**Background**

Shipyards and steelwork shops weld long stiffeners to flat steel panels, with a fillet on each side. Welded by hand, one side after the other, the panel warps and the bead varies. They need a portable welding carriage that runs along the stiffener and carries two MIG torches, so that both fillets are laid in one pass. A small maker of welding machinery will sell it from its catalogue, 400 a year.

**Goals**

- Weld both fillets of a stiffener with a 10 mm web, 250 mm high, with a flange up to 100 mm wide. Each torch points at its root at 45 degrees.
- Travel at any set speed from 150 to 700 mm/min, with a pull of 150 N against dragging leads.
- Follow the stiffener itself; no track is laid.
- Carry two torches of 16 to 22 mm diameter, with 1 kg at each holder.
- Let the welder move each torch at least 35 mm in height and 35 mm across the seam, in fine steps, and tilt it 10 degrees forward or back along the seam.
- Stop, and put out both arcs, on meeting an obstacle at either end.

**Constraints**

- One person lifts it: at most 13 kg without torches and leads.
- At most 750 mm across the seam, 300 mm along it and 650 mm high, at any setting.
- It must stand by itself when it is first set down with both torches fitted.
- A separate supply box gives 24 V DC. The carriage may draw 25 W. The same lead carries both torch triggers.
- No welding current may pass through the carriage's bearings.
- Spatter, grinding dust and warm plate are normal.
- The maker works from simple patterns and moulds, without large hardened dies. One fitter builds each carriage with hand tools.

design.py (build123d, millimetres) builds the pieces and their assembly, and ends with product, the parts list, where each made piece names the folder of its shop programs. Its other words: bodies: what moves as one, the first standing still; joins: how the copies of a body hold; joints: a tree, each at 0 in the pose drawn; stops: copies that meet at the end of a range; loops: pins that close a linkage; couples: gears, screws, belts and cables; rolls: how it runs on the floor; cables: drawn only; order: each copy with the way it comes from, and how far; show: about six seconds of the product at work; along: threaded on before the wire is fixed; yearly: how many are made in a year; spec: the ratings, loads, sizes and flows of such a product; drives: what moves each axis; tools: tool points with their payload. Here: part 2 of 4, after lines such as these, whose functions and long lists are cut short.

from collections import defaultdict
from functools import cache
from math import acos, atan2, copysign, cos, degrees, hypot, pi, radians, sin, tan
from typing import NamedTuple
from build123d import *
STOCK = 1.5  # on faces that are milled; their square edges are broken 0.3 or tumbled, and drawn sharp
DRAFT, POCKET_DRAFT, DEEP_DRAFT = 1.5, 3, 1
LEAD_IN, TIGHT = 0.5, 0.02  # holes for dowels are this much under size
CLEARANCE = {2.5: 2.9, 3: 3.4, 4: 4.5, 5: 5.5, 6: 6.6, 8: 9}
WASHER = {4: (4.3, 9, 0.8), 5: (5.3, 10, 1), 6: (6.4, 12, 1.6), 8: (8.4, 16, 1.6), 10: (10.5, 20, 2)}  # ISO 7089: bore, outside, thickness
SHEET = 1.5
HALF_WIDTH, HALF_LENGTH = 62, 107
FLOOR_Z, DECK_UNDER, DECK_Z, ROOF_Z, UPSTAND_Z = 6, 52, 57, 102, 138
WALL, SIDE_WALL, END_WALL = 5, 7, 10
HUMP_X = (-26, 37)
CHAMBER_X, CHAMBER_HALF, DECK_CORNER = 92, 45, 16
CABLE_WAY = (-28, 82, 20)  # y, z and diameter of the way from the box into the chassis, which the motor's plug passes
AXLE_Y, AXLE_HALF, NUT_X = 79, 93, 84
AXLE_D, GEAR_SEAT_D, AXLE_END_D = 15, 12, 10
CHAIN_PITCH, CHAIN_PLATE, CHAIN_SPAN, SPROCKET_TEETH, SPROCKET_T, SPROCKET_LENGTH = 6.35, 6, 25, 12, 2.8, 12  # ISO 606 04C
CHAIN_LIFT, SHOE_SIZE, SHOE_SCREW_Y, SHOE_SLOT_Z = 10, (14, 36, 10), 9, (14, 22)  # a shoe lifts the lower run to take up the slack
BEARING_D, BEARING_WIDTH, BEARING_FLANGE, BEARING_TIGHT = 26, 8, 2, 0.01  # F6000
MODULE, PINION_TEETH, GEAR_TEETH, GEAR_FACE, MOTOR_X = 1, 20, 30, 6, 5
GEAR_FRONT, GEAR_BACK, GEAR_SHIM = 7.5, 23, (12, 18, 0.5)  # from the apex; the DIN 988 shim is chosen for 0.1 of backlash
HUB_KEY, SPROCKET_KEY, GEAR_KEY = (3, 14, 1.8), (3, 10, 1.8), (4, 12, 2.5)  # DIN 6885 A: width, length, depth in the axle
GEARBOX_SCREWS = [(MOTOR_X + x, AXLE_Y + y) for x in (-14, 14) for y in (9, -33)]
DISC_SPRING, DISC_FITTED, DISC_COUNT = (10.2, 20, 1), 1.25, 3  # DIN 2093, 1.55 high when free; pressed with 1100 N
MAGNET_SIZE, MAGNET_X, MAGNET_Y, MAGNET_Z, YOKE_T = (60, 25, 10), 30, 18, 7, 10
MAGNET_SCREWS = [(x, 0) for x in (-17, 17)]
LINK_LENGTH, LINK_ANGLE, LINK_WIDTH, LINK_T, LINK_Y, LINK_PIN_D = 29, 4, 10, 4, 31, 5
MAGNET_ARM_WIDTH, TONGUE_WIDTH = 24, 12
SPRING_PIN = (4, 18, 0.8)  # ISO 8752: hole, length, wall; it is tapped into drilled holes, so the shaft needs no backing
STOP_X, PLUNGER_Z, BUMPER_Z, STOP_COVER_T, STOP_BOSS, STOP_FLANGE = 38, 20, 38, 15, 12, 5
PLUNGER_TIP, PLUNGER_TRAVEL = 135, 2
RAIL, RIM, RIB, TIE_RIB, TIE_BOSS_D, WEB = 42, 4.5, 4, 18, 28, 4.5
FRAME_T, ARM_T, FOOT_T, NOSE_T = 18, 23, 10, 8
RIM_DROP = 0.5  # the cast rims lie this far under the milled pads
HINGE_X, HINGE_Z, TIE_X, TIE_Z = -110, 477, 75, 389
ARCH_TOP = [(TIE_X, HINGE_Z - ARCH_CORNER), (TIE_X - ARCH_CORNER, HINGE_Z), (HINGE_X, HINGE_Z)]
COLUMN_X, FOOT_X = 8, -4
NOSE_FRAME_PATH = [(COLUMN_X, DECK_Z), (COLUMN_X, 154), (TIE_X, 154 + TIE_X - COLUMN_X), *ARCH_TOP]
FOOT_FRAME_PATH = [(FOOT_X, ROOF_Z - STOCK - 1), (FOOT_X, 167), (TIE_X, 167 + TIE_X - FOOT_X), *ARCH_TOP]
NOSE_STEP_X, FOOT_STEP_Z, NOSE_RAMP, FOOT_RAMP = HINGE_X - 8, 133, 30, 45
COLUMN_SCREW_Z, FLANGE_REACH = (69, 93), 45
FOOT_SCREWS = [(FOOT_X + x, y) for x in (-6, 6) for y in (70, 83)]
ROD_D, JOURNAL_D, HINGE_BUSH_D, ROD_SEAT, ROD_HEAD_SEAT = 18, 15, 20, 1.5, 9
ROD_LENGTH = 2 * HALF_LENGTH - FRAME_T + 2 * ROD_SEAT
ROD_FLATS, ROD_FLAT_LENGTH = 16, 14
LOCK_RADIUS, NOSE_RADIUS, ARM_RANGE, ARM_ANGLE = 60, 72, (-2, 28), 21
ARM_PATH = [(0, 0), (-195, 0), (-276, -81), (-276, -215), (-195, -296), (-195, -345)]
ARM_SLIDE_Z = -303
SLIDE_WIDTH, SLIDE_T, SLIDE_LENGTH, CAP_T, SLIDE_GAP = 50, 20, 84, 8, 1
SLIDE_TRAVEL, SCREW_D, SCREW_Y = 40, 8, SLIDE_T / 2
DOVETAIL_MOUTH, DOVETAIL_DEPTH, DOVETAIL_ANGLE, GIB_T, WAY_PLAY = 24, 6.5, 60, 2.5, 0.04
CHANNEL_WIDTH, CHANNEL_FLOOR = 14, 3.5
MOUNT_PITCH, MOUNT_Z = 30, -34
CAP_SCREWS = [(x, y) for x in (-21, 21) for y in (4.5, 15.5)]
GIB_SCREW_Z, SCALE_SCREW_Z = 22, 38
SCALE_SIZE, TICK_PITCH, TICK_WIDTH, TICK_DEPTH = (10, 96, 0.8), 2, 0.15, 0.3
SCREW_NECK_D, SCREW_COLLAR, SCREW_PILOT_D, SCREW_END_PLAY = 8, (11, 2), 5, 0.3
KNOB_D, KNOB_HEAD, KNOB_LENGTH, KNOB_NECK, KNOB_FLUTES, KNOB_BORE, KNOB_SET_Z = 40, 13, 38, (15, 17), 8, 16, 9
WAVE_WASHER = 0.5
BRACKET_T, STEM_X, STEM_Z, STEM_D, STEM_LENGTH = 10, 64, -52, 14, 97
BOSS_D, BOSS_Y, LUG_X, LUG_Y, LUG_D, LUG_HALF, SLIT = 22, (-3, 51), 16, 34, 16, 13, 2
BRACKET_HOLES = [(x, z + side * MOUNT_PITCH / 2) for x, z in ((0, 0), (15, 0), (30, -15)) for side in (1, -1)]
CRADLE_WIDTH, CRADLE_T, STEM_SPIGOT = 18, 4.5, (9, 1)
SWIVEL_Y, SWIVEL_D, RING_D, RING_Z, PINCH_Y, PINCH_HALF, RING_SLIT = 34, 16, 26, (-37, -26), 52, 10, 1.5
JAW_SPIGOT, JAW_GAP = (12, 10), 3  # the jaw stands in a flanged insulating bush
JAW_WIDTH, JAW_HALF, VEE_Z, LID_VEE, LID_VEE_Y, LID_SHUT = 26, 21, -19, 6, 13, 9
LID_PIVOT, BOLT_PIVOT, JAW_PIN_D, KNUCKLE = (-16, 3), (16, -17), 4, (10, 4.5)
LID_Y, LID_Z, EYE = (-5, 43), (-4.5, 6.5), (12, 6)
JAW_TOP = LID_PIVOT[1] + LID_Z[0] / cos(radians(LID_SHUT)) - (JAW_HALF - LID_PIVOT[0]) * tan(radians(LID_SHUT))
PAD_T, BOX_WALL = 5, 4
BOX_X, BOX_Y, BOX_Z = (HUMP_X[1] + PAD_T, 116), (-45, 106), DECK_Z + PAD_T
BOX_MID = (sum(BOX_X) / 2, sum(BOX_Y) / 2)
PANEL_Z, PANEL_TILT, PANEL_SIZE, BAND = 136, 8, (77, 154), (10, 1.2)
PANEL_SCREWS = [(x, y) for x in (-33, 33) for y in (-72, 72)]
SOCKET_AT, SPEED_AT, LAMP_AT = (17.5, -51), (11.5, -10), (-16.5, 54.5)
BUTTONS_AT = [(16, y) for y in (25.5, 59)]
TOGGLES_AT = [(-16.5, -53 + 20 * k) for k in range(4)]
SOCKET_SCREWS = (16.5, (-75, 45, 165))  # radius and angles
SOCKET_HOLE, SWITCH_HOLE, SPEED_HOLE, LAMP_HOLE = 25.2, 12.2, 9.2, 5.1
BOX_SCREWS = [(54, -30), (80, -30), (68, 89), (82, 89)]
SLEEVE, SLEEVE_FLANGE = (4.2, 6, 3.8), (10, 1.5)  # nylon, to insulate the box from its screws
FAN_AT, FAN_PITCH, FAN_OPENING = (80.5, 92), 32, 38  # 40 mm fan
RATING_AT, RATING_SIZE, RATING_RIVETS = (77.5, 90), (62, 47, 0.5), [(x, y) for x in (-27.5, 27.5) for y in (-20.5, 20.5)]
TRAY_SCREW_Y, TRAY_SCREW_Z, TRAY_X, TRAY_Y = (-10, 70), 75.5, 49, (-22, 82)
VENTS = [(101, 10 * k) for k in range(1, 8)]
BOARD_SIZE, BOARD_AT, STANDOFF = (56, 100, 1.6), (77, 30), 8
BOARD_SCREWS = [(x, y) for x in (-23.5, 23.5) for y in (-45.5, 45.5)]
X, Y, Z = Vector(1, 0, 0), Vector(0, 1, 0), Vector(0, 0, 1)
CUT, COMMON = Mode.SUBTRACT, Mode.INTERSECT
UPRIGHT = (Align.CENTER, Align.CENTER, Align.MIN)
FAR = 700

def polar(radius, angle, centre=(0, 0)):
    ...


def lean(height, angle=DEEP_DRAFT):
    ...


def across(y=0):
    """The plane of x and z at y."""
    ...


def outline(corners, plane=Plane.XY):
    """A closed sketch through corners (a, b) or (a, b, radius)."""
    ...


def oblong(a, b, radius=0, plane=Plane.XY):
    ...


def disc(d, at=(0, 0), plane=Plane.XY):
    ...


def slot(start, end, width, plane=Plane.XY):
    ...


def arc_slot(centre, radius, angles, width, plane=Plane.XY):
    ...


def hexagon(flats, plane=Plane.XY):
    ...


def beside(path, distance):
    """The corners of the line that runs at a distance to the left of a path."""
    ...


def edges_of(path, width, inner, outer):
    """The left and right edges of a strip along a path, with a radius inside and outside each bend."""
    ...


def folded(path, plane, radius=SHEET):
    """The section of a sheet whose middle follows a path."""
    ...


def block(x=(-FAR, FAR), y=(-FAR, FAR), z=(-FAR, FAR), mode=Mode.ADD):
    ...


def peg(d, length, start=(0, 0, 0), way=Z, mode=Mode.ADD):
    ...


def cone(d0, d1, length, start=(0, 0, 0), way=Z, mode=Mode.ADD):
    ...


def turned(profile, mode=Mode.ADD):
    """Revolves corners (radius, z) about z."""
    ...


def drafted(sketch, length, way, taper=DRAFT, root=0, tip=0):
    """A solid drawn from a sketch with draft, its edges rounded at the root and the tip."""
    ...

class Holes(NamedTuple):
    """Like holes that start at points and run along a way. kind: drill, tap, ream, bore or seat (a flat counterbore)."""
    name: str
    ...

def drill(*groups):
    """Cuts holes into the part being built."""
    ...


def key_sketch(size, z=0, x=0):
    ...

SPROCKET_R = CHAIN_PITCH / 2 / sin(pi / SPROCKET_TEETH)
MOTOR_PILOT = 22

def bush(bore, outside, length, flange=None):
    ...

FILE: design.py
# ---------------------------------------------------------------- arch: each casting has its flat side at y = 0

def bays(path, legs, bosses, plane):
    """The pockets between the rims and ribs of a rail, in some legs of its path, clear of bosses."""
    left, right = beside(path, RAIL / 2 - RIM), beside(path, RIM - RAIL / 2)
    with BuildSketch() as sketch:
        for k in legs:
            way = (Vector(path[k + 1]) - Vector(path[k])).normalized()
            start, end = ((TIE_RIB if corner == ARCH_TOP[0] else RIB) / 2 for corner in path[k:k + 2])
            add(outline([tuple(Vector(p) + way * step)[:2] for p, step in ((left[k], start), (left[k + 1], -end), (right[k + 1], -end), (right[k], start))]))
        for boss in bosses:
            add(boss, mode=CUT)
    return plane * sketch.sketch


def rail(plan, pockets, thickness, way, path):
    """A ribbed rail as cast, with stock on its flat side and a small round pad at each end of each rib."""
    with BuildPart() as part:
        add(drafted(plan, thickness - RIM_DROP + STOCK, way, root=3.5, tip=1.5))
        for pocket in pockets.faces():
            add(drafted(pocket.fillet_2d(3.2, pocket.vertices()), thickness - WEB, -way, POCKET_DRAFT, tip=2.2), mode=CUT)
        for side in (-1, 1):
            for x, z in beside(path, side * (RAIL / 2 - RIM + 0.5))[1:-1]:
                cone(4.2, 3.8, 1.4, Vector(x, 0, z) + way * (thickness - RIM_DROP - 1), way)
    return part.part


def pad(sketch, way):
    """A raised face that is milled level."""
    return drafted(sketch, 2 + STOCK, way, 4)


def rod_holes(flat, way, hinge_seat):
    """Screws and seats of the two rods, in a frame whose pockets open along way."""
    axes = [Vector(TIE_X, 0, TIE_Z), Vector(HINGE_X, 0, HINGE_Z)]
    if flat:
        return [Holes("rod screws", axes, way, CLEARANCE[8], FRAME_T), Holes("screw heads", axes, way, 15, ROD_HEAD_SEAT, "seat")]
    return [Holes("rod seat", [p + way * FRAME_T], -way, d, ROD_SEAT, "seat") for p, d in zip(axes, (ROD_D, hinge_seat))]


HINGE = (HINGE_X, HINGE_Z)
TIE_BOSS = [disc(TIE_BOSS_D, (TIE_X, TIE_Z)), oblong((TIE_X - RAIL / 2, TIE_X + RAIL / 2), (TIE_Z - 10, ARCH_TOP[0][1]))]
NOSE_SLOT, NOSE_SLOT_END = 8.4, degrees(0.18 / LOCK_RADIUS)
NOSE_SLOT_ANGLES = (180 - ARM_RANGE[1] + NOSE_SLOT_END, 180 - ARM_RANGE[0] - NOSE_SLOT_END)
NOSE_FRAME_HOLES = {
    "flat": rod_holes(True, Y, JOURNAL_D) + [Holes("foot screws", [(COLUMN_X + x * MOUNT_PITCH / 2, FRAME_T - FOOT_T, z) for x in (-1, 1) for z in (*COLUMN_SCREW_Z, 120)], Y, CLEARANCE[5], FOOT_T)],
    "ribbed": rod_holes(False, Y, JOURNAL_D)}
INNER_SLIDE_Z = 120 - MOUNT_Z


def nose_corners(inset=0):
    top, bottom, r = HINGE_Z + RAIL / 2 - inset, HINGE_Z - RAIL / 2 + inset, NOSE_RADIUS - inset
    return [(HINGE_X + 2, top, 8), (*polar(r, 138 + inset, HINGE), 7 - inset), (*polar(r / cos(radians(27)), 168, HINGE), 62 - inset), (HINGE_X - r + 3, bottom, 7 - inset)]


@cache
def nose_frame_casting():
    left, right = edges_of(NOSE_FRAME_PATH, RAIL, 5, 9)
    left[0], right[0] = (*left[0][:2], 5), (*right[0][:2], 5)
    pockets = bays([*NOSE_FRAME_PATH[:-1], (HINGE_X + 26, HINGE_Z)], range(1, 5), TIE_BOSS, across(FRAME_T))
    face = across(FRAME_T - 2)
    with BuildPart() as frame:
        add(rail(outline(right[:-1] + nose_corners() + left[-2::-1], across(-STOCK)), pockets, FRAME_T, Y, NOSE_FRAME_PATH))
        add(pad(disc(24, (TIE_X, TIE_Z), face), Y))
        add(pad(outline([(HINGE_X + 23, HINGE_Z + RAIL / 2 - 2.5, 3), *nose_corners(2.5), (HINGE_X + 23, HINGE_Z - RAIL / 2 + 2.5, 3)], face), Y))
        add(pad(outline([(COLUMN_X + s * (RAIL / 2 - 2.2), z, 3) for s, z in ((-1, DECK_Z + 2.5), (1, DECK_Z + 2.5), (1, 143), (-1, 157))], face), Y))
    return frame.part


def make_nose_frame():
    nose, foot = FRAME_T - NOSE_T, FRAME_T - FOOT_T
    with BuildPart() as frame:
        add(nose_frame_casting())
        block(y=(0, FRAME_T), mode=COMMON)
        extrude(outline([(-FAR, 0), (-FAR, nose), (NOSE_STEP_X, nose), (NOSE_STEP_X + nose / tan(radians(NOSE_RAMP)), 0)]), FAR, mode=CUT)
        extrude(outline([(0, 0), (foot, 0), (foot, FOOT_STEP_Z), (0, FOOT_STEP_Z + foot / tan(radians(FOOT_RAMP)))], Plane.YZ), FAR, both=True, mode=CUT)
        extrude(arc_slot(HINGE, LOCK_RADIUS, NOSE_SLOT_ANGLES, NOSE_SLOT, across()), FRAME_T, dir=Y, mode=CUT)
        drill(*NOSE_FRAME_HOLES["flat"], *NOSE_FRAME_HOLES["ribbed"])
    return frame.part


FLANGE_Z, FLANGE_CUTTER = ROOF_Z + FOOT_T, 10
FOOT_FRAME_HOLES = {
    "flat": rod_holes(True, -Y, ROD_D), "ribbed": rod_holes(False, -Y, ROD_D),
    "foot": [Holes("foot screws", [(x, y - HALF_LENGTH, ROOF_Z) for x, y in FOOT_SCREWS], Z, CLEARANCE[5], FOOT_T)]}


@cache
def foot_frame_casting():
    left, right = edges_of(FOOT_FRAME_PATH, RAIL, 5, 9)
    left[0], right[0] = (*left[0][:2], 4), (*right[0][:2], 4)
    tip = [(HINGE_X - RAIL / 2, HINGE_Z + s * RAIL / 2, RAIL / 2 - 0.5) for s in (1, -1)]
    pockets = bays([*FOOT_FRAME_PATH[:-1], (HINGE_X + 4, HINGE_Z)], range(1, 5), [*TIE_BOSS, disc(38, HINGE)], across(-FRAME_T))
    knee = FOOT_FRAME_PATH[1][1]
    window = [(x, z, 4) for x, z in ((FOOT_X - 16.5, FLANGE_Z + 2), (FOOT_X + 16.5, FLANGE_Z + 2), (FOOT_X + 16.5, knee - 11), (FOOT_X - 16.5, knee + 2))]
    with BuildPart() as frame:
        extrude(outline([left[0], right[0], (right[1][0], knee - 8), (left[1][0], knee + 4)], across(STOCK)), FLANGE_REACH + STOCK, dir=-Y, taper=DRAFT)
        gusset = [(2 - FRAME_T, 0), (2 - FRAME_T, knee + 1), (-FLANGE_REACH, FLANGE_Z + 3), (-FLANGE_REACH, 0)]
        extrude(outline(gusset, Plane.YZ), FAR, both=True, mode=COMMON)
        add(rail(outline(right[:-1] + tip + left[-2::-1], across(STOCK)), pockets, FRAME_T, -Y, FOOT_FRAME_PATH[1:]))
        add(drafted(outline(window, across(-FLANGE_REACH)), FLANGE_REACH - WEB, Y, DRAFT, tip=2.2), mode=CUT)
        for centre in ((TIE_X, TIE_Z), HINGE):
            add(pad(disc(24, centre, across(2 - FRAME_T)), -Y))
    return frame.part


def make_foot_frame():
    with BuildPart() as frame:
        add(foot_frame_casting())
        block(y=(0, FAR), mode=CUT)
        block(y=(-FAR, -FRAME_T), z=(TIE_Z - RAIL, FAR), mode=CUT)
        block(z=(0, ROOF_Z), mode=CUT)
        ends = [(FOOT_X + x, FLANGE_Z + FLANGE_CUTTER / 2) for x in (-11, 11)]
        extrude(slot(*ends, FLANGE_CUTTER, across(-FRAME_T + 1)), FLANGE_REACH, dir=-Y, mode=CUT)
        drill(*(holes for side in FOOT_FRAME_HOLES.values() for holes in side))
    return frame.part


ARM_FOOT_X, ARM_FOOT_TOP, ARM_TAPER_Z = ARM_PATH[-1][0], ARM_SLIDE_Z - 5, -240
ARM_HOLES = {
    "flat": [Holes("hinge bush", [(0, 0, 0)], -Y, HINGE_BUSH_D - 0.03, ARM_T, "bore", mouth=HINGE_BUSH_D + 2 * LEAD_IN),
             Holes("slide screws", [(ARM_FOOT_X + x * MOUNT_PITCH / 2, 0, ARM_SLIDE_Z + MOUNT_Z) for x in (-1, 1)], -Y, CLEARANCE[5], FOOT_T + STOCK)],
    "jig": [Holes("lock stud", [(-LOCK_RADIUS, 0, 0)], -Y, 8, ARM_T + STOCK, "tap")]}


@cache
def arm_casting():
    """About its hinge, lying level."""
    left, right = edges_of(ARM_PATH, RAIL, 5, 9)
    left[-1], right[-1] = (*left[-1][:2], 5), (*right[-1][:2], 5)
    root = [(RAIL / 2, s * RAIL / 2, RAIL / 2 - 0.5) for s in (1, -1)]
    pockets = bays([(-LOCK_RADIUS - 12, 0), *ARM_PATH[1:]], range(4), [], across(-ARM_T))
    with BuildPart() as arm:
        add(rail(outline(root + left[1:] + right[:0:-1], across(STOCK)), pockets, ARM_T, -Y, ARM_PATH[:-1]))
        thin = [(-ARM_T - 1, ARM_TAPER_Z), (-FOOT_T - STOCK, ARM_PATH[-2][1] - 6, 20), (-FOOT_T - STOCK, -FAR), (-ARM_T - 1, -FAR)]
        extrude(outline(thin, Plane.YZ), FAR, both=True, mode=CUT)
        add(pad(slot((0, 0), (-LOCK_RADIUS + 6, 0), 36, across(2 - ARM_T)), -Y))
    return arm.part


def make_arm():
    with BuildPart() as arm:
        add(arm_casting())
        block(y=(-ARM_T, 0), mode=COMMON)
        block(y=(-FAR, -FOOT_T), z=(-FAR, ARM_FOOT_TOP), mode=CUT)
        drill(*ARM_HOLES["flat"], *ARM_HOLES["jig"])
    return arm.part


HINGE_BUSH = (JOURNAL_D, HINGE_BUSH_D, ARM_T - 0.2, None)
JOURNAL_LENGTH = ROD_SEAT + ARM_T + 0.1
ROD_HOLES = [Holes("end screw", [(0, 0, z)], way, 8, 16, "tap", True) for z, way in ((0, Z), (ROD_LENGTH, -Z))]
ROD_END = [(ROD_D / 2 - 0.04 - LEAD_IN, 0), (ROD_D / 2 - 0.04, LEAD_IN), (ROD_D / 2 - 0.04, ROD_SEAT + 0.3), (ROD_D / 2, ROD_SEAT + 1.5)]
JOURNAL_END = [(JOURNAL_D / 2 - 0.04 - LEAD_IN, 0), (JOURNAL_D / 2 - 0.04, LEAD_IN), (JOURNAL_D / 2 - 0.04, JOURNAL_LENGTH), (ROD_D / 2, JOURNAL_LENGTH)]


def make_hinge_bush():
    return bush(*HINGE_BUSH)


def rod(near_end):
    """Along z from its near end, with spanner flats at the far one."""
    with BuildPart() as part:
        turned([(0, 0), *near_end, *((r, ROD_LENGTH - z) for r, z in ROD_END[::-1]), (0, ROD_LENGTH)])
        for side in (-1, 1):
            block((side * ROD_FLATS / 2, side * ROD_D), z=(ROD_LENGTH - ROD_FLAT_LENGTH, FAR), mode=CUT)
        drill(*ROD_HOLES)
    return part.part


def make_tie_rod():
    return rod(ROD_END)


def make_hinge_rod():
    return rod(JOURNAL_END)


# ---------------------------------------------------------------- slides: along z toward the knob, back at y = 0

WAY_Y = SLIDE_T - DOVETAIL_DEPTH
SLIDE_HALF, BLOCK_LENGTH, BLOCK_Y = SLIDE_LENGTH / 2, SLIDE_LENGTH - SLIDE_TRAVEL, SLIDE_T + SLIDE_GAP / 2
GIB_SCREW_Y = SLIDE_T - DOVETAIL_DEPTH / 2


def flank(y):
    """Half the width of the dovetail at y."""
    return DOVETAIL_MOUTH / 2 + (SLIDE_T - y) / tan(radians(DOVETAIL_ANGLE))


def slide_section(hand=1, stock=0):
    """Corners of the channel, with its gib toward -x if hand is 1; stock is left in the dovetail."""
    half, floor = SLIDE_WIDTH / 2, WAY_Y + stock
    corners = [(-half, 0, 0.6), (half, 0, 0.6), (half, SLIDE_T, 0.6), (flank(SLIDE_T) - stock, SLIDE_T), (flank(floor) - stock, floor), (CHANNEL_WIDTH / 2, floor),
               (CHANNEL_WIDTH / 2, CHANNEL_FLOOR, 1), (-CHANNEL_WIDTH / 2, CHANNEL_FLOOR, 1), (-CHANNEL_WIDTH / 2, floor),
               (stock - GIB_T - flank(floor), floor), (stock - GIB_T - flank(SLIDE_T), SLIDE_T), (-half, SLIDE_T, 0.6)]
    return [(hand * c[0], *c[1:]) for c in corners]


def slide_holes(hand):
    side = hand * SLIDE_WIDTH / 2
    return {**{end: [Holes("cap screws", [(x, y, s * SLIDE_HALF) for x, y in CAP_SCREWS], -s * Z, 3, 6.5, "tap", True)] for end, s in (("knob", 1), ("tail", -1))},
            "jig": [Holes("mounting screws", [(x * MOUNT_PITCH / 2, 0, MOUNT_Z) for x in (-1, 1)], Y, 5, 10, "tap", True),
                    Holes("scale screws", [(side, SCREW_Y, z) for z in (-SCALE_SCREW_Z, SCALE_SCREW_Z)], -hand * X, 2.5, 4.2, "tap", True),
                    Holes("gib screws", [(-side, GIB_SCREW_Y, z) for z in (-GIB_SCREW_Z, GIB_SCREW_Z)], hand * X, 4, 10, "tap")]}


@cache
def make_inner_slide():
    with BuildPart() as body:
        extrude(outline(slide_section()), SLIDE_HALF, both=True)
        drill(*(holes for side in slide_holes(1).values() for holes in side))
    return body.part


def make_outer_slide():
    with BuildPart() as body:
        add(mirror(make_inner_slide(), Plane.YZ, Mode.PRIVATE))
    return body.part


GIB_SECTION = [(-flank(y) - x, y) for x, y in ((0, WAY_Y + 0.2), (0, SLIDE_T - 0.2), (GIB_T - 0.1, SLIDE_T - 0.2), (GIB_T - 0.1, WAY_Y + 0.2))]
GIB_HALF = SLIDE_HALF - 0.1


def make_gib():
    with BuildPart() as gib:
        extrude(outline(GIB_SECTION), GIB_HALF, both=True)
    return gib.part


def cap_holes(knob):
    """A cap lies on the body at z = 0."""
    screws = [(x, y, CAP_T) for x, y in CAP_SCREWS]
    holes = {"outside": [Holes("screws", screws, -Z, CLEARANCE[3], CAP_T), Holes("screw heads", screws, -Z, 6, 3.2, "seat")]}
    if knob:
        holes["inside"] = [Holes("lead screw", [(0, SCREW_Y, 0)], Z, SCREW_NECK_D, CAP_T, "ream"), Holes("collar", [(0, SCREW_Y, 0)], Z, SCREW_COLLAR[0] + 1, SCREW_COLLAR[1] + 0.2, "seat")]
    else:
        holes["inside"] = [Holes("lead screw", [(0, SCREW_Y, 0)], Z, SCREW_PILOT_D, CAP_T, "ream", mouth=SCREW_PILOT_D + LEAD_IN)]
    return holes


def cap_sketch():
    return oblong((-SLIDE_WIDTH / 2, SLIDE_WIDTH / 2), (0, SLIDE_T), 0.6)


def cap(knob):
    with BuildPart() as part:
        extrude(cap_sketch(), CAP_T)
        drill(*cap_holes(knob)["outside"], *cap_holes(knob)["inside"])
    return part.part


def make_knob_cap():
    return cap(True)


def make_tail_cap():
    return cap(False)


NUT_HALF, NUT_Y, NUT_THREAD = CHANNEL_WIDTH / 2 - 0.5, CHANNEL_FLOOR + 0.5, 16
NUT_OFFSET = BLOCK_Y - SCREW_Y
# The height screw runs along z behind the middle plane, the cross screw along x before it.
BLOCK_HOLES = [holes for centre, way in ((-Y * NUT_OFFSET, -Z), (Y * NUT_OFFSET, -X)) for holes in (
    Holes("lead screw, free length", [centre + way * BLOCK_LENGTH / 2], -way, SCREW_D + 0.5, BLOCK_LENGTH - NUT_THREAD - 1.5, blind=True),
    Holes("lead screw", [centre - way * BLOCK_LENGTH / 2], way, SCREW_D, NUT_THREAD + 1.5, "tap"))]


def make_cross_block():
    top = WAY_Y + WAY_PLAY
    half = [(flank(BLOCK_Y) - WAY_PLAY, 0), (flank(top + 0.5) - WAY_PLAY, top + 0.5 - BLOCK_Y), (flank(top + 0.5) - WAY_PLAY, top - BLOCK_Y), (NUT_HALF, top - BLOCK_Y), (NUT_HALF, NUT_Y - BLOCK_Y)]
    section = half + [(-x, y) for x, y in half[::-1]]
    with BuildPart() as part:
        extrude(outline(section), BLOCK_LENGTH / 2, both=True)
        extrude(outline([(-y, x) for x, y in section], Plane.YZ), BLOCK_LENGTH / 2, both=True)
        drill(*BLOCK_HOLES)
    return part.part


KNOB_Z = SLIDE_HALF + CAP_T + WAVE_WASHER
SCREW_TOP, SCREW_TAIL, SCREW_FLAT = KNOB_Z + KNOB_BORE - 2, -SLIDE_HALF - CAP_T + 1, SCREW_NECK_D / 2 - 1.2
COLLAR_Z, SHOULDER_Z, SCREW_RELIEF = SLIDE_HALF + 0.2, SCREW_END_PLAY - SLIDE_HALF, (6.2, 3)
SCREW_NECK_END = [(SCREW_NECK_D / 2 - 0.5, SCREW_TOP), (SCREW_NECK_D / 2 - 0.025, SCREW_TOP - 0.5), (SCREW_NECK_D / 2 - 0.025, COLLAR_Z + SCREW_COLLAR[1]), (SCREW_COLLAR[0] / 2, COLLAR_Z + SCREW_COLLAR[1])]
SCREW_THREAD_END = [(SCREW_PILOT_D / 2 - 0.4, SCREW_TAIL), (SCREW_PILOT_D / 2 - 0.025, SCREW_TAIL + 0.4), (SCREW_PILOT_D / 2 - 0.025, SHOULDER_Z), (SCREW_D / 2 - 0.9, SHOULDER_Z),
                    (SCREW_D / 2, SHOULDER_Z + 0.9), (SCREW_D / 2, COLLAR_Z), (SCREW_COLLAR[0] / 2, COLLAR_Z)]
SCREW_CENTRE_HOLE = (2.4, 2.08)


def make_lead_screw():
    with BuildPart() as screw:
        turned([(0, SCREW_TAIL + SCREW_CENTRE_HOLE[1]), (SCREW_CENTRE_HOLE[0] / 2, SCREW_TAIL), *SCREW_THREAD_END, *SCREW_NECK_END[::-1], (0, SCREW_TOP)])
        turned([(SCREW_RELIEF[0] / 2, COLLAR_Z - SCREW_RELIEF[1]), (SCREW_D, COLLAR_Z - SCREW_RELIEF[1]), (SCREW_D, COLLAR_Z), (SCREW_RELIEF[0] / 2, COLLAR_Z)], CUT)
        block((SCREW_FLAT, SCREW_D), z=(KNOB_Z + KNOB_SET_Z - 4, FAR), mode=CUT)
    return screw.part


KNOB_UNDER = KNOB_LENGTH - KNOB_HEAD
KNOB_NECK_END = [(KNOB_NECK[0] / 2 - 0.5, 0), (KNOB_NECK[0] / 2, 0.5), (KNOB_NECK[1] / 2, KNOB_UNDER), (KNOB_D / 2 - 1, KNOB_UNDER), (KNOB_D / 2, KNOB_UNDER + 1)]
KNOB_HEAD_END = [(KNOB_D / 2 - 4, KNOB_LENGTH), (KNOB_D / 2 - 0.8, KNOB_LENGTH - 1), (KNOB_D / 2, KNOB_LENGTH - 2.2)]
KNOB_HOLES = [Holes("lead screw", [(0, 0, 0)], Z, SCREW_NECK_D, KNOB_BORE, "ream", True, SCREW_NECK_D + LEAD_IN),
              Holes("set screw", [(KNOB_NECK[1] / 2, 0, KNOB_SET_Z)], -X, 4, 7.8, "tap", True)]
FLUTE_CUTTER, FLUTE_DEPTH, FLUTE_ANGLE = 6, 1.2, 6


def make_knob():
    with BuildPart() as knob:
        turned([(0, 0), *KNOB_NECK_END, *KNOB_HEAD_END[::-1], (0, KNOB_LENGTH)])
        for k in range(KNOB_FLUTES):
            middle = 360 / KNOB_FLUTES * k
            extrude(arc_slot((0, 0), KNOB_D / 2 - FLUTE_DEPTH + FLUTE_CUTTER / 2, (middle - FLUTE_ANGLE, middle + FLUTE_ANGLE), FLUTE_CUTTER), KNOB_LENGTH, dir=Z, mode=CUT)
        drill(*KNOB_HOLES)
    return knob.part


SCALE_TICKS = [((SCALE_SIZE[0] / 2 - (4.5 if y % 10 == 0 else 3), y), (SCALE_SIZE[0] / 2 - 0.5, y)) for y in range(-34, 35, TICK_PITCH)]


def scale_sketch():
    with BuildSketch() as strip:
        RectangleRounded(*SCALE_SIZE[:2], 1)
        with Locations((0, -SCALE_SCREW_Z), (0, SCALE_SCREW_Z)):
            Circle(CLEARANCE[2.5] / 2, mode=CUT)
    return strip.sketch


def engrave(ticks, top):
    with BuildSketch() as marks:
        for start, end in ticks:
            add(outline(beside([start, end], TICK_WIDTH / 2) + beside([end, start], TICK_WIDTH / 2)))
    extrude(Plane.XY.offset(top) * marks.sketch, TICK_DEPTH, dir=-Z, mode=CUT)


def make_scale():
    with BuildPart() as strip:
        extrude(scale_sketch(), SCALE_SIZE[2])
        engrave(SCALE_TICKS, SCALE_SIZE[2])
    return strip.part


# ---------------------------------------------------------------- torch holders

BRACKET_PAD_X, BRACKET_PARTING = 37, 1.5
LUG_AT = Vector(STEM_X + LUG_X, LUG_Y, STEM_Z)
BRACKET_BORES = {
    "plate": [Holes("stem", [(STEM_X, BOSS_Y[0], STEM_Z)], Y, STEM_D, BOSS_Y[1] - BOSS_Y[0], "ream", mouth=STEM_D + 2 * LEAD_IN),
              Holes("slide screws", [(x, 0, z) for x, z in BRACKET_HOLES], Y, CLEARANCE[5], BRACKET_T + STOCK)],
    "lug": [Holes("clamp stud, free half", [LUG_AT + Z * LUG_HALF], -Z, CLEARANCE[6], LUG_HALF - 1, blind=True),
            Holes("clamp stud", [LUG_AT + Z * LUG_HALF], -Z, 6, 2 * LUG_HALF, "tap")]}


@cache
def bracket_casting():
    """About the first pair of screws, its plate from y = 0."""
    stem, parting = (STEM_X, STEM_Z), across(BRACKET_PARTING)
    plan = outline([(-10, 23, 5), (17, 23, 8), (52, -10, 30), (STEM_X + 5, STEM_Z + 4), (STEM_X - 7, STEM_Z - 6), (12, -23, 8), (-10, -23, 5)], parting)
    seat_plan = [(-8, 21, 3), (16, 21, 6), (BRACKET_PAD_X - 1, 1, 3), (BRACKET_PAD_X - 1, -39, 2), (13.5, -21, 8), (-8, -21, 3)]
    with BuildPart() as bracket:
        extrude(plan, BRACKET_T - 0.3 - BRACKET_PARTING, dir=Y, taper=3)
        extrude(plan, BRACKET_PARTING - 0.3, dir=-Y, taper=30)
        extrude(outline(seat_plan, across(BRACKET_T - 1)), 1 + STOCK, dir=Y, taper=5)
        extrude(outline(seat_plan, across(1)), 1 + STOCK, dir=-Y, taper=5)
        add(drafted(disc(BOSS_D + 1, stem, parting), BOSS_Y[1] - BRACKET_PARTING, Y, DEEP_DRAFT, tip=1))
        add(drafted(disc(BOSS_D + 1, stem, parting), BRACKET_PARTING - BOSS_Y[0], -Y, 3, tip=1))
        for angle in (108, 140):
            rib = Plane((STEM_X, 0, STEM_Z), x_dir=(cos(radians(angle)), 0, sin(radians(angle))), z_dir=(-sin(radians(angle)), 0, cos(radians(angle))))
            root = Plane(rib.origin + Y * (BRACKET_T - 1), x_dir=rib.x_dir, z_dir=Y)
            with BuildPart(mode=Mode.PRIVATE) as gusset:
                extrude(oblong((6, 27), (-2.4, 2.4), 0, root), 20, taper=2)
                extrude(outline([(0, -5), (32, -5), (9, 18), (0, 18)], Plane(root.origin, x_dir=rib.x_dir, z_dir=rib.x_dir.cross(Y))), 5, both=True, mode=COMMON)
            add(gusset.part)
        extrude(outline([(STEM_X + 4, LUG_Y - LUG_D / 2 - 1), (LUG_AT.X + LUG_D / 2, LUG_Y - LUG_D / 2 + 0.5, LUG_D / 2 - 0.8), (LUG_AT.X + LUG_D / 2, LUG_Y + LUG_D / 2 - 0.5, LUG_D / 2 - 0.8),
                         (STEM_X + 4, LUG_Y + LUG_D / 2 + 1)], Plane.XY.offset(STEM_Z)), 8.5, both=True)
        peg(LUG_D - 1.5, 2 * LUG_HALF + STOCK, LUG_AT - Z * LUG_HALF)
    return bracket.part


def make_bracket():
    with BuildPart() as bracket:
        add(bracket_casting())
        block((-FAR, BRACKET_PAD_X), (-FAR, 0), mode=CUT)
        block((-FAR, BRACKET_PAD_X), (BRACKET_T, FAR), mode=CUT)
        block((STEM_X + 7, FAR), (LUG_Y - LUG_D / 2, LUG_Y + LUG_D / 2), (STEM_Z + LUG_HALF, STEM_Z + LUG_HALF + 3), CUT)
        block((STEM_X, FAR), z=(STEM_Z - SLIT / 2, STEM_Z + SLIT / 2), mode=CUT)
        drill(*BRACKET_BORES["plate"], *BRACKET_BORES["lug"])
    return bracket.part


STEM_RUN_D = STEM_D - 0.04
STEM_SPIGOT_END = [(STEM_SPIGOT[0] / 2 - 0.32, STEM_SPIGOT[1]), (STEM_SPIGOT[0] / 2 - 0.02, STEM_SPIGOT[1] - 0.3), (STEM_SPIGOT[0] / 2 - 0.02, 0), (STEM_RUN_D / 2, 0)]
STEM_HOLES = [Holes("cradle screw", [(0, 0, STEM_SPIGOT[1])], -Z, 6, 13, "tap", True, 7), Holes("bore", [(0, 0, -STEM_LENGTH)], Z, 8, 60, blind=True)]


def make_stem():
    """Along z, its shoulder at z = 0."""
    with BuildPart() as stem:
        turned([(0, STEM_SPIGOT[1]), *STEM_SPIGOT_END, (STEM_RUN_D / 2, 1 - STEM_LENGTH), (STEM_RUN_D / 2 - 1, -STEM_LENGTH), (0, -STEM_LENGTH)])
        drill(*STEM_HOLES)
    return stem.part


PINCH_Z = sum(RING_Z) / 2
CRADLE_HOLES = {
    "top": [Holes("swivel", [(0, SWIVEL_Y, RING_Z[1])], -Z, SWIVEL_D, RING_Z[1] - RING_Z[0], "ream", mouth=SWIVEL_D + 2 * LEAD_IN)],
    "back": [Holes("stem", [(0, CRADLE_T, 0)], -Y, STEM_SPIGOT[0], CRADLE_T, "ream", mouth=13.5)],
    "side": [Holes("pinch screw, free half", [(PINCH_HALF, PINCH_Y, PINCH_Z)], -X, CLEARANCE[5], PINCH_HALF - 1, blind=True),
             Holes("pinch screw", [(PINCH_HALF, PINCH_Y, PINCH_Z)], -X, 5, 2 * PINCH_HALF, "tap")]}


@cache
def cradle_casting():
    """About the stem's shoulder: the stem lies along -y, the swivel along z."""
    leg, half = RING_Z[1] - 1, CRADLE_WIDTH / 2
    with BuildPart() as cradle:
        extrude(outline([(0, 0), (CRADLE_T, 0), (CRADLE_T, leg, 1.5), (SWIVEL_Y, leg), (SWIVEL_Y, leg - 4), (0, leg - 4, 1.5)], Plane.YZ), half, both=True)
        peg(CRADLE_WIDTH, CRADLE_T, way=Y)
        extrude(outline([(7, leg - 3), (SWIVEL_Y - 8, leg - 3), (SWIVEL_Y - 8, RING_Z[0] + 1), (SWIVEL_Y - 12, RING_Z[0] + 1)], Plane.YZ), 4, both=True)
        add(drafted(disc(RING_D, (0, SWIVEL_Y), Plane.XY.offset(RING_Z[1] + 0.8)), RING_Z[1] + 0.8 - RING_Z[0], -Z, 0, tip=1.5))
        extrude(oblong((SWIVEL_Y, PINCH_Y + 6.5), (PINCH_Z - 5.8, RING_Z[1] + 0.8), 5.6, Plane.YZ), PINCH_HALF, both=True)
    return cradle.part


def make_cradle():
    with BuildPart() as cradle:
        add(cradle_casting())
        block(y=(SWIVEL_Y - RING_D / 2 - 1, FAR), z=(RING_Z[1], 0), mode=CUT)
        block((-RING_SLIT / 2, RING_SLIT / 2), (SWIVEL_Y, FAR), mode=CUT)
        drill(*(holes for side in CRADLE_HOLES.values() for holes in side))
    return cradle.part


JAW_BUSH = (JAW_SPIGOT[0], SWIVEL_D - 0.08, RING_Z[1] - RING_Z[0], (RING_D, JAW_GAP))
JAW_FLOOR, JAW_TIGHT = RING_Z[1] + JAW_GAP, 0.04
JAW_SLOT = (EYE[1] + 0.4, BOLT_PIVOT[0] - EYE[0] / 2 - 1)
JAW_HOLES = [Holes("pins", [(JAW_WIDTH / 2, *p) for p in (LID_PIVOT, BOLT_PIVOT)], -X, JAW_PIN_D - 0.03, JAW_WIDTH, "ream")]


def make_jaw_bush():
    """It insulates torch, jaw and lid from the carriage."""
    return bush(*JAW_BUSH)


def jaw_sketch(x=0):
    """A 90 degree vee for torches of 16 to 22, and the lid's knuckle."""
    (y, z), r, rise = LID_PIVOT, KNUCKLE[1], JAW_TOP - VEE_Z
    return outline([(-JAW_HALF, JAW_FLOOR), (JAW_HALF, JAW_FLOOR), (JAW_HALF, JAW_TOP), (rise, JAW_TOP), (0, VEE_Z, 3.5), (y + r, VEE_Z - y - r, 3.5),
                    (y + r, z + r, r - 0.2), (-JAW_HALF, z + r, r - 0.2)], Plane.YZ.offset(x))


def make_jaw():
    """About its swivel, level with the stem."""
    with BuildPart() as jaw:
        extrude(jaw_sketch(), JAW_WIDTH / 2, both=True)
        for side in (-1, 1):
            block((side * KNUCKLE[0] / 2, side * JAW_WIDTH), z=(JAW_TOP, FAR), mode=CUT)
        extrude(slot((0, JAW_SLOT[1]), (0, 2 * JAW_HALF), JAW_SLOT[0], Plane.XY.offset(JAW_FLOOR)), 20, dir=Z, mode=CUT)
        peg(JAW_SPIGOT[0] + JAW_TIGHT, JAW_SPIGOT[1], (0, 0, JAW_FLOOR), -Z)
        drill(*JAW_HOLES)
    return jaw.part


LID_FORK, LID_SLOT = (KNUCKLE[0] + 0.4, 8), (6.6, 29)
LID_HOLES = [Holes("pin", [(JAW_WIDTH / 2, 0, 0)], -X, JAW_PIN_D + 0.1, JAW_WIDTH)]


def lid_sketch(x=0):
    middle, half = LID_VEE_Y, LID_VEE * tan(radians(60))
    return outline([(LID_Y[0], LID_Z[0], 2), (middle - half, LID_Z[0]), (middle, LID_Z[0] + LID_VEE, 10), (middle + half, LID_Z[0]), (LID_Y[1], LID_Z[0], 1), (LID_Y[1], LID_Z[1], 1), (LID_Y[0], LID_Z[1], 2)],
                   Plane.YZ.offset(x))


def lid_notches(z=0):
    plane = Plane.XY.offset(z)
    return [oblong((-LID_FORK[0] / 2, LID_FORK[0] / 2), (LID_Y[0] - 8, LID_FORK[1]), 3.4, plane), slot((0, LID_SLOT[1]), (0, LID_Y[1] + 6), LID_SLOT[0], plane)]


def make_lid():
    """About its pin."""
    with BuildPart() as lid:
        extrude(lid_sketch(), JAW_WIDTH / 2, both=True)
        for notch in lid_notches():
            extrude(notch, 10, both=True, mode=CUT)
        drill(*LID_HOLES)
    return lid.part


# ---------------------------------------------------------------- control box

PANEL = Pos(*BOX_MID, PANEL_Z) * Rot(0, PANEL_TILT, 0)
BOX_FLOOR = BOX_Z + BOX_WALL

def box_wall(way, along, z):
    """The outside of the box's wall that faces along way, as a plane with y up."""
    reach = {(-1, 0): BOX_X[0], (1, 0): BOX_X[1], (0, -1): BOX_Y[0], (0, 1): BOX_Y[1]}[round(way.X), round(way.Y)]
    foot = Vector(reach, along, z) if way.X else Vector(along, reach, z)
    return Plane(foot + way * lean(z - BOX_Z), x_dir=Z.cross(way), z_dir=way * cos(radians(DEEP_DRAFT)) - Z * sin(radians(DEEP_DRAFT)))


def wall_holes(name, wall, spots, d):
    return Holes(name, [wall.from_local_coords(p) for p in spots], -wall.z_dir, d, BOX_WALL)


FAN_WALL, RATING_WALL = box_wall(-Y, *FAN_AT), box_wall(Y, *RATING_AT)
TRAY_WALL, BACK_WALL = box_wall(X, 0, TRAY_SCREW_Z), box_wall(-X, *CABLE_WAY[:2])
FAN_SCREWS = [(x * FAN_PITCH / 2, y * FAN_PITCH / 2) for x in (-1, 1) for y in (-1, 1)]
HOUSING_HOLES = {
    "rim": [Holes("panel screws", [(PANEL * Pos(x, y)).position for x, y in PANEL_SCREWS], -Plane(PANEL).z_dir, 4, 8, "tap", True)],
    "fan": [Holes("fan opening", [FAN_WALL.origin - Y], Y, FAN_OPENING, BOX_WALL + 2, "seat")],
    "jig": [wall_holes("fan screws", FAN_WALL, FAN_SCREWS, CLEARANCE[3]), wall_holes("rating plate", RATING_WALL, RATING_RIVETS, 2.1),
            wall_holes("tray screws", TRAY_WALL, [(y, 0) for y in TRAY_SCREW_Y], CLEARANCE[4]), wall_holes("grommet", BACK_WALL, [(0, 0)], CABLE_WAY[2]),
            Holes("fixing screws", [(x, y, BOX_Z) for x, y in BOX_SCREWS], Z, SLEEVE[1] + 0.2, BOX_WALL), Holes("vents", [(x, y, BOX_Z) for x, y in VENTS], Z, 7, BOX_WALL)]}


def under_panel(depth):
    """All that lies deeper than this under the box's rim."""
    return PANEL * Solid.make_box(FAR, FAR, FAR, Plane((-FAR / 2, -FAR / 2, -FAR - depth)))


def box_prism(grow, radius, floor=0, edge=0):
    sketch = oblong((BOX_X[0] - grow, BOX_X[1] + grow), (BOX_Y[0] - grow, BOX_Y[1] + grow), radius, Plane.XY.offset(BOX_Z + floor))
    return drafted(sketch, 100, Z, -DEEP_DRAFT, root=edge)


@cache
def housing_room():
    """The hollow of the box, with a post under each panel screw."""
    with BuildPart() as room:
        add(box_prism(lean(BOX_WALL) - BOX_WALL, 2.5, BOX_WALL, 2))
        for x, y in PANEL_SCREWS:
            sx, sy = (1 if x > 0 else -1), (1 if y > 0 else -1)
            post = oblong(sorted((x - sx * 5.5, x + sx * 12)), sorted((y - sy * 5, y + sy * 12)), 5, Plane(PANEL).offset(20))
            add(drafted(post, 35, -Plane(PANEL).z_dir, 0, tip=3), mode=CUT)
    return room.part


@cache
def housing_shape():
    with BuildPart() as shape:
        add(box_prism(BAND[1], 4))
        add(under_panel(BAND[0]), mode=CUT)
        add(box_prism(0, 3, edge=2))
        add(under_panel(-STOCK), mode=COMMON)
    return shape.part


def make_housing():
    with BuildPart() as housing:
        add(housing_shape())
        add(housing_room(), mode=CUT)
        add(under_panel(0), mode=COMMON)
        drill(*(holes for side in HOUSING_HOLES.values() for holes in side))
    return housing.part


DIAL_TICKS = [(polar(17, a, SPEED_AT), polar(19.5, a, SPEED_AT)) for a in range(-30, 271, 25)]
SOCKET_FIXINGS = [polar(SOCKET_SCREWS[0], a, SOCKET_AT) for a in SOCKET_SCREWS[1]]


def panel_sketch():
    with BuildSketch() as panel:
        RectangleRounded(*PANEL_SIZE, 4)
        for spots, d in ((PANEL_SCREWS, CLEARANCE[4]), (BUTTONS_AT + TOGGLES_AT, SWITCH_HOLE), ([SOCKET_AT], SOCKET_HOLE), (SOCKET_FIXINGS, 3.2), ([SPEED_AT], SPEED_HOLE), ([LAMP_AT], LAMP_HOLE)):
            with Locations(*spots):
                Circle(d / 2, mode=CUT)
    return panel.sketch


def make_panel():
    with BuildPart() as panel:
        extrude(panel_sketch(), SHEET)
        engrave(DIAL_TICKS, SHEET)
    return panel.part


def rating_sketch():
    with BuildSketch() as plate:
        RectangleRounded(*RATING_SIZE[:2], 2)
        with Locations(*RATING_RIVETS):
            Circle(1.1, mode=CUT)
    return plate.sketch


def make_rating_plate():
    with BuildPart() as plate:
        extrude(rating_sketch(), RATING_SIZE[2])
    return plate.part


def base_pad_sketch():
    with BuildSketch() as sketch:
        add(outline([(HUMP_X[1] + 2.2, BOX_Y[0]), (CHAMBER_X - 0.5, BOX_Y[0], 1), (CHAMBER_X - 0.5, BOX_Y[1] + 1, 15), (HUMP_X[1] + 2.2, BOX_Y[1] + 1)]))
        with Locations(*BOX_SCREWS):
            Circle(2.5, mode=CUT)
    return sketch.sketch


def make_base_pad():
    with BuildPart() as part:
        extrude(base_pad_sketch(), PAD_T)
    return part.part


def back_pad_sketch():
    """About the cable way, as seen from the chassis."""
    y, z, d = CABLE_WAY
    with BuildSketch() as sketch:
        add(oblong((y - BOX_Y[1] - 1, y - BOX_Y[0]), (BOX_Z + 0.1 - z, PANEL_Z - 6 - z), 1))
        Circle(d / 2 + 1, mode=CUT)
    return sketch.sketch


def make_back_pad():
    with BuildPart() as part:
        extrude(back_pad_sketch(), PAD_T)
    return part.part


TRAY_FRONT = BOX_X[1] - BOX_WALL - SHEET / 2
TRAY_PATH = [(TRAY_X, BOX_FLOOR + SHEET / 2), (TRAY_FRONT + lean(BOX_WALL + SHEET / 2), BOX_FLOOR + SHEET / 2), (TRAY_FRONT + lean(20), BOX_Z + 20)]
STANDOFFS = [(BOARD_AT[0] + x, BOARD_AT[1] + y) for x, y in BOARD_SCREWS]
STANDOFF_D, CLINCH_D = 4.2, 5.4


def make_tray():
    with BuildPart() as tray:
        extrude(folded(TRAY_PATH, across(TRAY_Y[0])), TRAY_Y[1] - TRAY_Y[0], dir=Y)
        drill(Holes("standoffs", [(x, y, BOX_FLOOR) for x, y in STANDOFFS], Z, STANDOFF_D, SHEET), Holes("vents", [(x, y, BOX_FLOOR) for x, y in VENTS[:-1]], Z, 7, SHEET),
              Holes("clinch nuts", [TRAY_WALL.from_local_coords((y, 0, 0.5 - BOX_WALL)) for y in TRAY_SCREW_Y], -TRAY_WALL.z_dir, CLINCH_D, SHEET))
    return tray.part


def make_board():
    with BuildPart() as board:
        with BuildSketch():
            Rectangle(*BOARD_SIZE[:2])
            with Locations(*BOARD_SCREWS):
                Circle(1.6, mode=CUT)
        extrude(amount=BOARD_SIZE[2])
    return board.part


# ---------------------------------------------------------------- bought parts

HEADS = {"ISO4762": {3: (5.5, 3, 2.5), 4: (7, 4, 3), 5: (8.5, 5, 4), 6: (10, 6, 5), 8: (13, 8, 6)},  # across, high, key
         "ISO7380": {3: (5.7, 1.65, 2), 4: (7.6, 2.2, 2.5)},
         "ISO7045": {3: (5.6, 2.4, 0), 4: (8, 3.1, 0)},
         "ISO10642": {4: (8.96, 2.48, 2.5), 6: (13.44, 3.72, 4)},
         "wafer": {2.5: (5, 0.7, 0)},
         "ISO7046": {3: (5.5, 1.25, 0), 6: (11.3, 2.65, 0)}, "ISO4026": {3: (3, 0, 1.5), 4: (4, 0, 2)}}


def screw(standard, d, length):
    across_head, high, key = HEADS[standard][d]
    r, rim, tip, top = d / 2, across_head / 2, 0.12 * d, high
    if standard == "ISO4762":
        head = [(r, 0), (rim, 0), (rim, high - 0.1 * d), (rim - 0.1 * d, high)]
    elif standard == "ISO7380":
        head = [(r, 0), (rim, 0), (rim, 0.15 * high), (0.78 * rim, 0.72 * high, 0.4 * d), (0.45 * rim, high)]
    elif standard == "ISO7045":
        head = [(r, 0), (rim, 0), (rim, 0.78 * high, 0.3 * d), (0.58 * rim, high)]
    elif standard == "wafer":
        head = [(r, 0), (rim, 0), (rim, 0.3 * high), (0.6 * rim, high)]
    else:
        head, top = [(r, -high), (rim, 0)] if high else [(r, 0)], 0
    with BuildPart() as part:
        turned([(0, -length), (r - tip, -length), (r, tip - length), *head, (0, top)])
        if key:
            extrude(hexagon(key, Plane.XY.offset(top)), 0.55 * (high or 0.85 * d), dir=-Z, mode=CUT)
        else:
            for plane in (Plane.XZ, Plane.YZ):
                extrude(outline([(-0.5 * d, top), (0.5 * d, top), (0.12 * d, top - 0.45 * d), (-0.12 * d, top - 0.45 * d)], plane), 0.1 * d, both=True, mode=CUT)
    return part.part


def ring(bore, outside, thickness):
    with BuildPart() as part:
        peg(outside, thickness)
        peg(bore, thickness, mode=CUT)
    return part.part


def nut(d, flats, high):
    edge = min(0.062 * flats, high / 4)
    with BuildPart() as part:
        extrude(hexagon(flats), high)
        turned([(d / 2, 0), (flats / 2, 0), (0.58 * flats, edge), (0.58 * flats, high - edge), (flats / 2, high), (d / 2, high)], COMMON)
    return part.part


def make_lock_nut():
    with BuildPart() as part:
        add(nut(3, 5.5, 2.4))
        turned([(1.5, 2.4), (2.6, 2.4), (2.6, 3.6), (2.2, 4), (1.5, 4)])
    return part.part


def dowel(d, length):
    with BuildPart() as part:
        turned([(0, 0), (0.4 * d, 0), (d / 2, 0.1 * d), (d / 2, length - 0.1 * d), (0.4 * d, length), (0, length)])
    return part.part


def make_spring_pin():
    """As fitted; it is 4.5 across when free."""
    r, length, wall = SPRING_PIN[0] / 2 + TIGHT / 2, *SPRING_PIN[1:]
    with BuildPart() as part:
        turned([(r - wall, 0), (r - 0.3, 0), (r, 0.8), (r, length - 0.8), (r - 0.3, length), (r - wall, length)])
        block((-0.2, 0.2), (0, FAR), mode=CUT)
    return part.part


RIVET_GRIP = BOX_WALL + RATING_SIZE[2]


def make_rivet():
    with BuildPart() as part:
        turned([(0, 1.2), (1.3, 1, 1), (1.75, 0), (1, 0), (1, -RIVET_GRIP), (1.75, -RIVET_GRIP), (1.3, -RIVET_GRIP - 1, 1), (0, -RIVET_GRIP - 1.2)])
    return part.part


def make_clinch_nut():
    with BuildPart() as part:
        turned([(2, -0.9), (CLINCH_D / 2, -0.9), (CLINCH_D / 2, 0), (3.95, 0), (3.95, 2), (2, 2)])
    return part.part


def make_disc_spring():
    """As pressed, on its outer rim."""
    (bore, outside, t), rise = DISC_SPRING, DISC_FITTED - DISC_SPRING[2]
    with BuildPart() as part:
        turned([(bore / 2, rise), (outside / 2 - 0.8, 0), (outside / 2, 0), (outside / 2, t), (bore / 2 + 0.8, DISC_FITTED), (bore / 2, DISC_FITTED)])
    return part.part


def make_spring_washer():
    with BuildPart() as part:
        add(ring(6.1, 11.8, WASHER[6][2]))
        block((-0.4, 0.4), (0, FAR), mode=CUT)
    return part.part


CLIP = (3.2, 7, 0.6)  # DIN 6799: groove, outside, thickness
CLEVIS_GROOVE = MAGNET_ARM_WIDTH + 0.3


def make_clevis_pin():
    r, groove, end = LINK_PIN_D / 2, CLEVIS_GROOVE + CLIP[2] + 0.05, CLEVIS_GROOVE + 3
    with BuildPart() as part:
        turned([(0, -1.5), (4, -1.5), (4, 0), (r, 0), (r, CLEVIS_GROOVE), (CLIP[0] / 2, CLEVIS_GROOVE), (CLIP[0] / 2, groove), (r, groove), (r, end - LEAD_IN), (r - LEAD_IN, end), (0, end)])
    return part.part


def make_clip():
    with BuildPart() as part:
        add(ring(*CLIP))
        block((0, FAR), (-0.42 * CLIP[0], 0.42 * CLIP[0]), mode=CUT)
    return part.part


def make_sleeve():
    with BuildPart() as part:
        turned([(SLEEVE[0] / 2, -SLEEVE[2]), (SLEEVE[1] / 2, -SLEEVE[2]), (SLEEVE[1] / 2, 0), (SLEEVE_FLANGE[0] / 2, 0), (SLEEVE_FLANGE[0] / 2, SLEEVE_FLANGE[1]), (SLEEVE[0] / 2, SLEEVE_FLANGE[1])])
    return part.part


def key(size):
    with BuildPart() as part:
        extrude(key_sketch(size), size[0])
    return part.part


def make_bearing_outer():
    body = BEARING_WIDTH - BEARING_FLANGE
    with BuildPart() as part:
        turned([(7.75, 0.3), (11, 0.3), (11, 0), (BEARING_D / 2 - 0.3, 0), (BEARING_D / 2, 0.3), (BEARING_D / 2, body), (14, body), (14, BEARING_WIDTH), (11, BEARING_WIDTH),
                (11, BEARING_WIDTH - 0.3), (7.75, BEARING_WIDTH - 0.3)])
    return part.part


def keyed_bore(d, key):
    width, _, depth = key
    peg(d + 0.02, FAR, -Z * FAR / 2, mode=CUT)
    block((0, d / 2 + width - depth + 0.2), (-width / 2, width / 2), mode=CUT)


def bevel(teeth, mate, hub_d, front, back, phase):
    """A straight bevel gear with its apex at the origin and its hub toward +z."""
    angle, far = atan2(teeth, mate), MODULE * hypot(teeth, mate) / 2
    near, pitch_r = 1 - GEAR_FACE / far, MODULE * teeth / 2 / cos(angle)
    base_r, down, up = pitch_r * cos(radians(20)), 1.25 * MODULE, 0.95 * MODULE

    def half_tooth(rise):
        pressure = acos(min(base_r / (pitch_r + rise), 1))
        return (pitch_r + rise) * sin((pi * MODULE / 4 - 0.06) / pitch_r + tan(radians(20)) - radians(20) - tan(pressure) + pressure)

    def on_cone(rise, share=1):
        return share * (far * sin(angle) + rise * cos(angle)), share * (far * cos(angle) - rise * sin(angle))

    flank_points = [(half_tooth(max(rise, -down)), rise) for rise in (-down - 0.4, -0.5, 0, 0.5, up)]
    sections = [Face(Wire.make_polygon([(on_cone(rise, share)[0], share * side * half, on_cone(rise, share)[1]) for side in (1, -1) for half, rise in flank_points[::side]])) for share in (near + 0.01, 0.99)]
    with BuildPart() as part:
        heel = on_cone(-down - 1)
        turned([(0, front), (on_cone(-down, near)[0] - 0.3, front), on_cone(-down, near), on_cone(-down), heel, (hub_d / 2, heel[1]), (hub_d / 2, back), (0, back)])
        with PolarLocations(0, teeth, phase):
            add(Solid.make_loft([face.outer_wire() for face in sections], ruled=True))
    return part.part


PINION_BACK, PINION_SET_Z, MOTOR_SHAFT_D, MOTOR_FLAT = 24.4, 21.7, 8, 3  # the pinion bears on the end of the shaft's flat


def make_bevel_gear():
    with BuildPart() as part:
        add(bevel(GEAR_TEETH, PINION_TEETH, 22, GEAR_FRONT, GEAR_BACK, 180 / GEAR_TEETH))
        keyed_bore(GEAR_SEAT_D, GEAR_KEY)
    return part.part


def motor_shaft_sketch(play, z):
    with BuildSketch() as sketch:
        Circle(MOTOR_SHAFT_D / 2 + play)
        add(oblong((MOTOR_FLAT + play, 10), (-10, 10)), mode=CUT)
    return Plane.XY.offset(z) * sketch.sketch


def make_bevel_pinion():
    with BuildPart() as part:
        add(bevel(PINION_TEETH, GEAR_TEETH, 15, 11, PINION_BACK, 0))
        extrude(motor_shaft_sketch(0.01, 0), PINION_BACK, mode=CUT)
        peg(3, 10, Z * PINION_SET_Z, X, CUT)
    return part.part


SPROCKET_HUB_D, ROLLER_CHAIN_D = 16, 3.3  # ISO 606 allows a hub of 16.7


def make_sprocket():
    with BuildPart() as part:
        with BuildSketch():
            Circle(SPROCKET_R + 1.4)
            with PolarLocations(SPROCKET_R, SPROCKET_TEETH):
                Circle(ROLLER_CHAIN_D / 2 + 0.04, mode=CUT)
                add(outline([(-0.8, -1.45), (2, -3), (2, 3), (-0.8, 1.45)]), mode=CUT)
        extrude(amount=SPROCKET_T / 2, both=True)
        r, end = SPROCKET_HUB_D / 2, SPROCKET_LENGTH - SPROCKET_T / 2
        turned([(0, 0), (r, 0), (r, end - 1), (r - 1, end), (0, end)])
        keyed_bore(AXLE_END_D, SPROCKET_KEY)
    return part.part


def make_chain():
    """In the plane of y and z, about the middle between the axles. Each run's links share its length evenly"""
    wrap = [polar(SPROCKET_R, 90 - 360 / SPROCKET_TEETH * k, (AXLE_Y, 0)) for k in range(SPROCKET_TEETH // 2 + 1)]
    flat, rising = 1.5 * CHAIN_PITCH, (CHAIN_SPAN - 3) // 2
    upper = [(AXLE_Y * (2 * k + 1) / CHAIN_SPAN, SPROCKET_R) for k in range(CHAIN_SPAN // 2)]
    lower = [(AXLE_Y + (flat - AXLE_Y) * k / rising, CHAIN_LIFT * k / rising - SPROCKET_R) for k in range(1, rising + 1)]
    half = upper + wrap + lower + [(CHAIN_PITCH / 2, CHAIN_LIFT - SPROCKET_R)]
    pins = half + [(-y, z) for y, z in half[::-1]]
    with BuildPart() as part:
        with BuildSketch(Plane.YZ):
            with Locations(*pins):
                Circle(ROLLER_CHAIN_D / 2)
        extrude(amount=3.6, both=True)
        for first, inside in ((0, 1.6), (1, 2.45)):
            links = Sketch([slot(a, b, CHAIN_PLATE).face() for a, b in list(zip(pins, pins[1:] + pins[:1]))[first::2]])
            for side in (-1, 1):
                extrude(Plane.YZ.offset(side * inside) * links, 0.75, dir=side * X)
    return part.part


GEARBOX_HIGH, MOTOR_D, MOTOR_Y = 34, 31, (-42, -99, -112)
MOTOR_LEAD = Vector(11, MOTOR_Y[2] + 5, 33)  # where its own lead leaves it


def make_gearmotor():
    """About its output, which points down from the face at z = 0."""
    with BuildPart() as part:
        extrude(oblong((-20, 20), (MOTOR_Y[0], 14), 4), GEARBOX_HIGH)
        peg(MOTOR_PILOT, 1.5, way=-Z)
        peg(MOTOR_D, MOTOR_Y[0] - MOTOR_Y[1], (0, MOTOR_Y[0], GEARBOX_HIGH / 2), -Y)
        peg(MOTOR_D - 3, MOTOR_Y[1] - MOTOR_Y[2], (0, MOTOR_Y[1], GEARBOX_HIGH / 2), -Y)
        block((0, MOTOR_LEAD.X), (MOTOR_LEAD.Y - 5, MOTOR_LEAD.Y + 5), (MOTOR_LEAD.Z - 9, MOTOR_LEAD.Z + 3))
        peg(MOTOR_SHAFT_D + 0.06, 26, -Z * 2, mode=CUT)
        for x, y in GEARBOX_SCREWS:
            peg(4, 9, (x - MOTOR_X, y - AXLE_Y, 0), mode=CUT)
    return part.part


def make_motor_shaft():
    with BuildPart() as part:
        extrude(motor_shaft_sketch(0, -12), 10.4)
        peg(MOTOR_SHAFT_D, 25.5, -Z * 1.6)
    return part.part


def make_magnet():
    with BuildPart() as part:
        Box(*MAGNET_SIZE, align=UPRIGHT)
        drill(Holes("screws", [(x, y, 0) for x, y in MAGNET_SCREWS], Z, CLEARANCE[4], MAGNET_SIZE[2], mouth=9))
    return part.part


SWITCH_BARREL, SWITCH_SLEEVE = STOP_COVER_T + END_WALL, PLUNGER_TIP - HALF_LENGTH - STOP_COVER_T - PLUNGER_TRAVEL - 0.3


def make_end_switch():
    with BuildPart() as part:
        extrude(hexagon(14), 2.5)
        turned([(0, -SWITCH_BARREL), (6, -SWITCH_BARREL), (6, 0), (7, 0), (7, SWITCH_SLEEVE, 1), (4.55, SWITCH_SLEEVE), (4.55, SWITCH_SLEEVE - 10), (0, SWITCH_SLEEVE - 10)])
    return part.part


def make_plunger():
    tip = PLUNGER_TIP - HALF_LENGTH - STOP_COVER_T
    with BuildPart() as part:
        turned([(0, SWITCH_SLEEVE - 10 + PLUNGER_TRAVEL), (4.5, SWITCH_SLEEVE - 10 + PLUNGER_TRAVEL), (4.5, tip, 0.8), (0, tip)])
    return part.part


LEVER_REACH = 50


def ball_lever(d, stud, post, droop, ball):
    """A clamp lever: the stud points down from the face at z = 0, the handle lies along x."""
    way = X.rotate(Axis.Y, droop)
    with BuildPart() as part:
        turned([(0, -stud), (d / 2 - 0.6, -stud), (d / 2, 0.6 - stud), (d / 2, 0), (d / 2 + 2, 0), (d / 2 + 2, post - 6.5), (d / 2 + 1, post - 5.5), (0, post - 5.5)])
        extrude(hexagon(d + 5), post - 7)
        extrude(oblong((-4, 4), (post - 6, post + 5), 3, across()), 1.8, both=True)
        for side in (-1, 1):
            add(drafted(outline([(-6, post - 5, 4.5), (17, post - 5.6), (17, post + 2.6), (-6, post + 6, 5)], across(side * 2)), 3.6, side * Y, 8))
        peg(4, 11.6, (0, -5.8, post), Y)
        cone(10.5, 6.4, LEVER_REACH - 14, Z * post + way * 10, way)
        with Locations(Z * post + way * LEVER_REACH):
            Sphere(ball / 2)
    return part.part


STAR_HIGH, STAR_THREAD, BOLT_LENGTH = 30, 12, 60
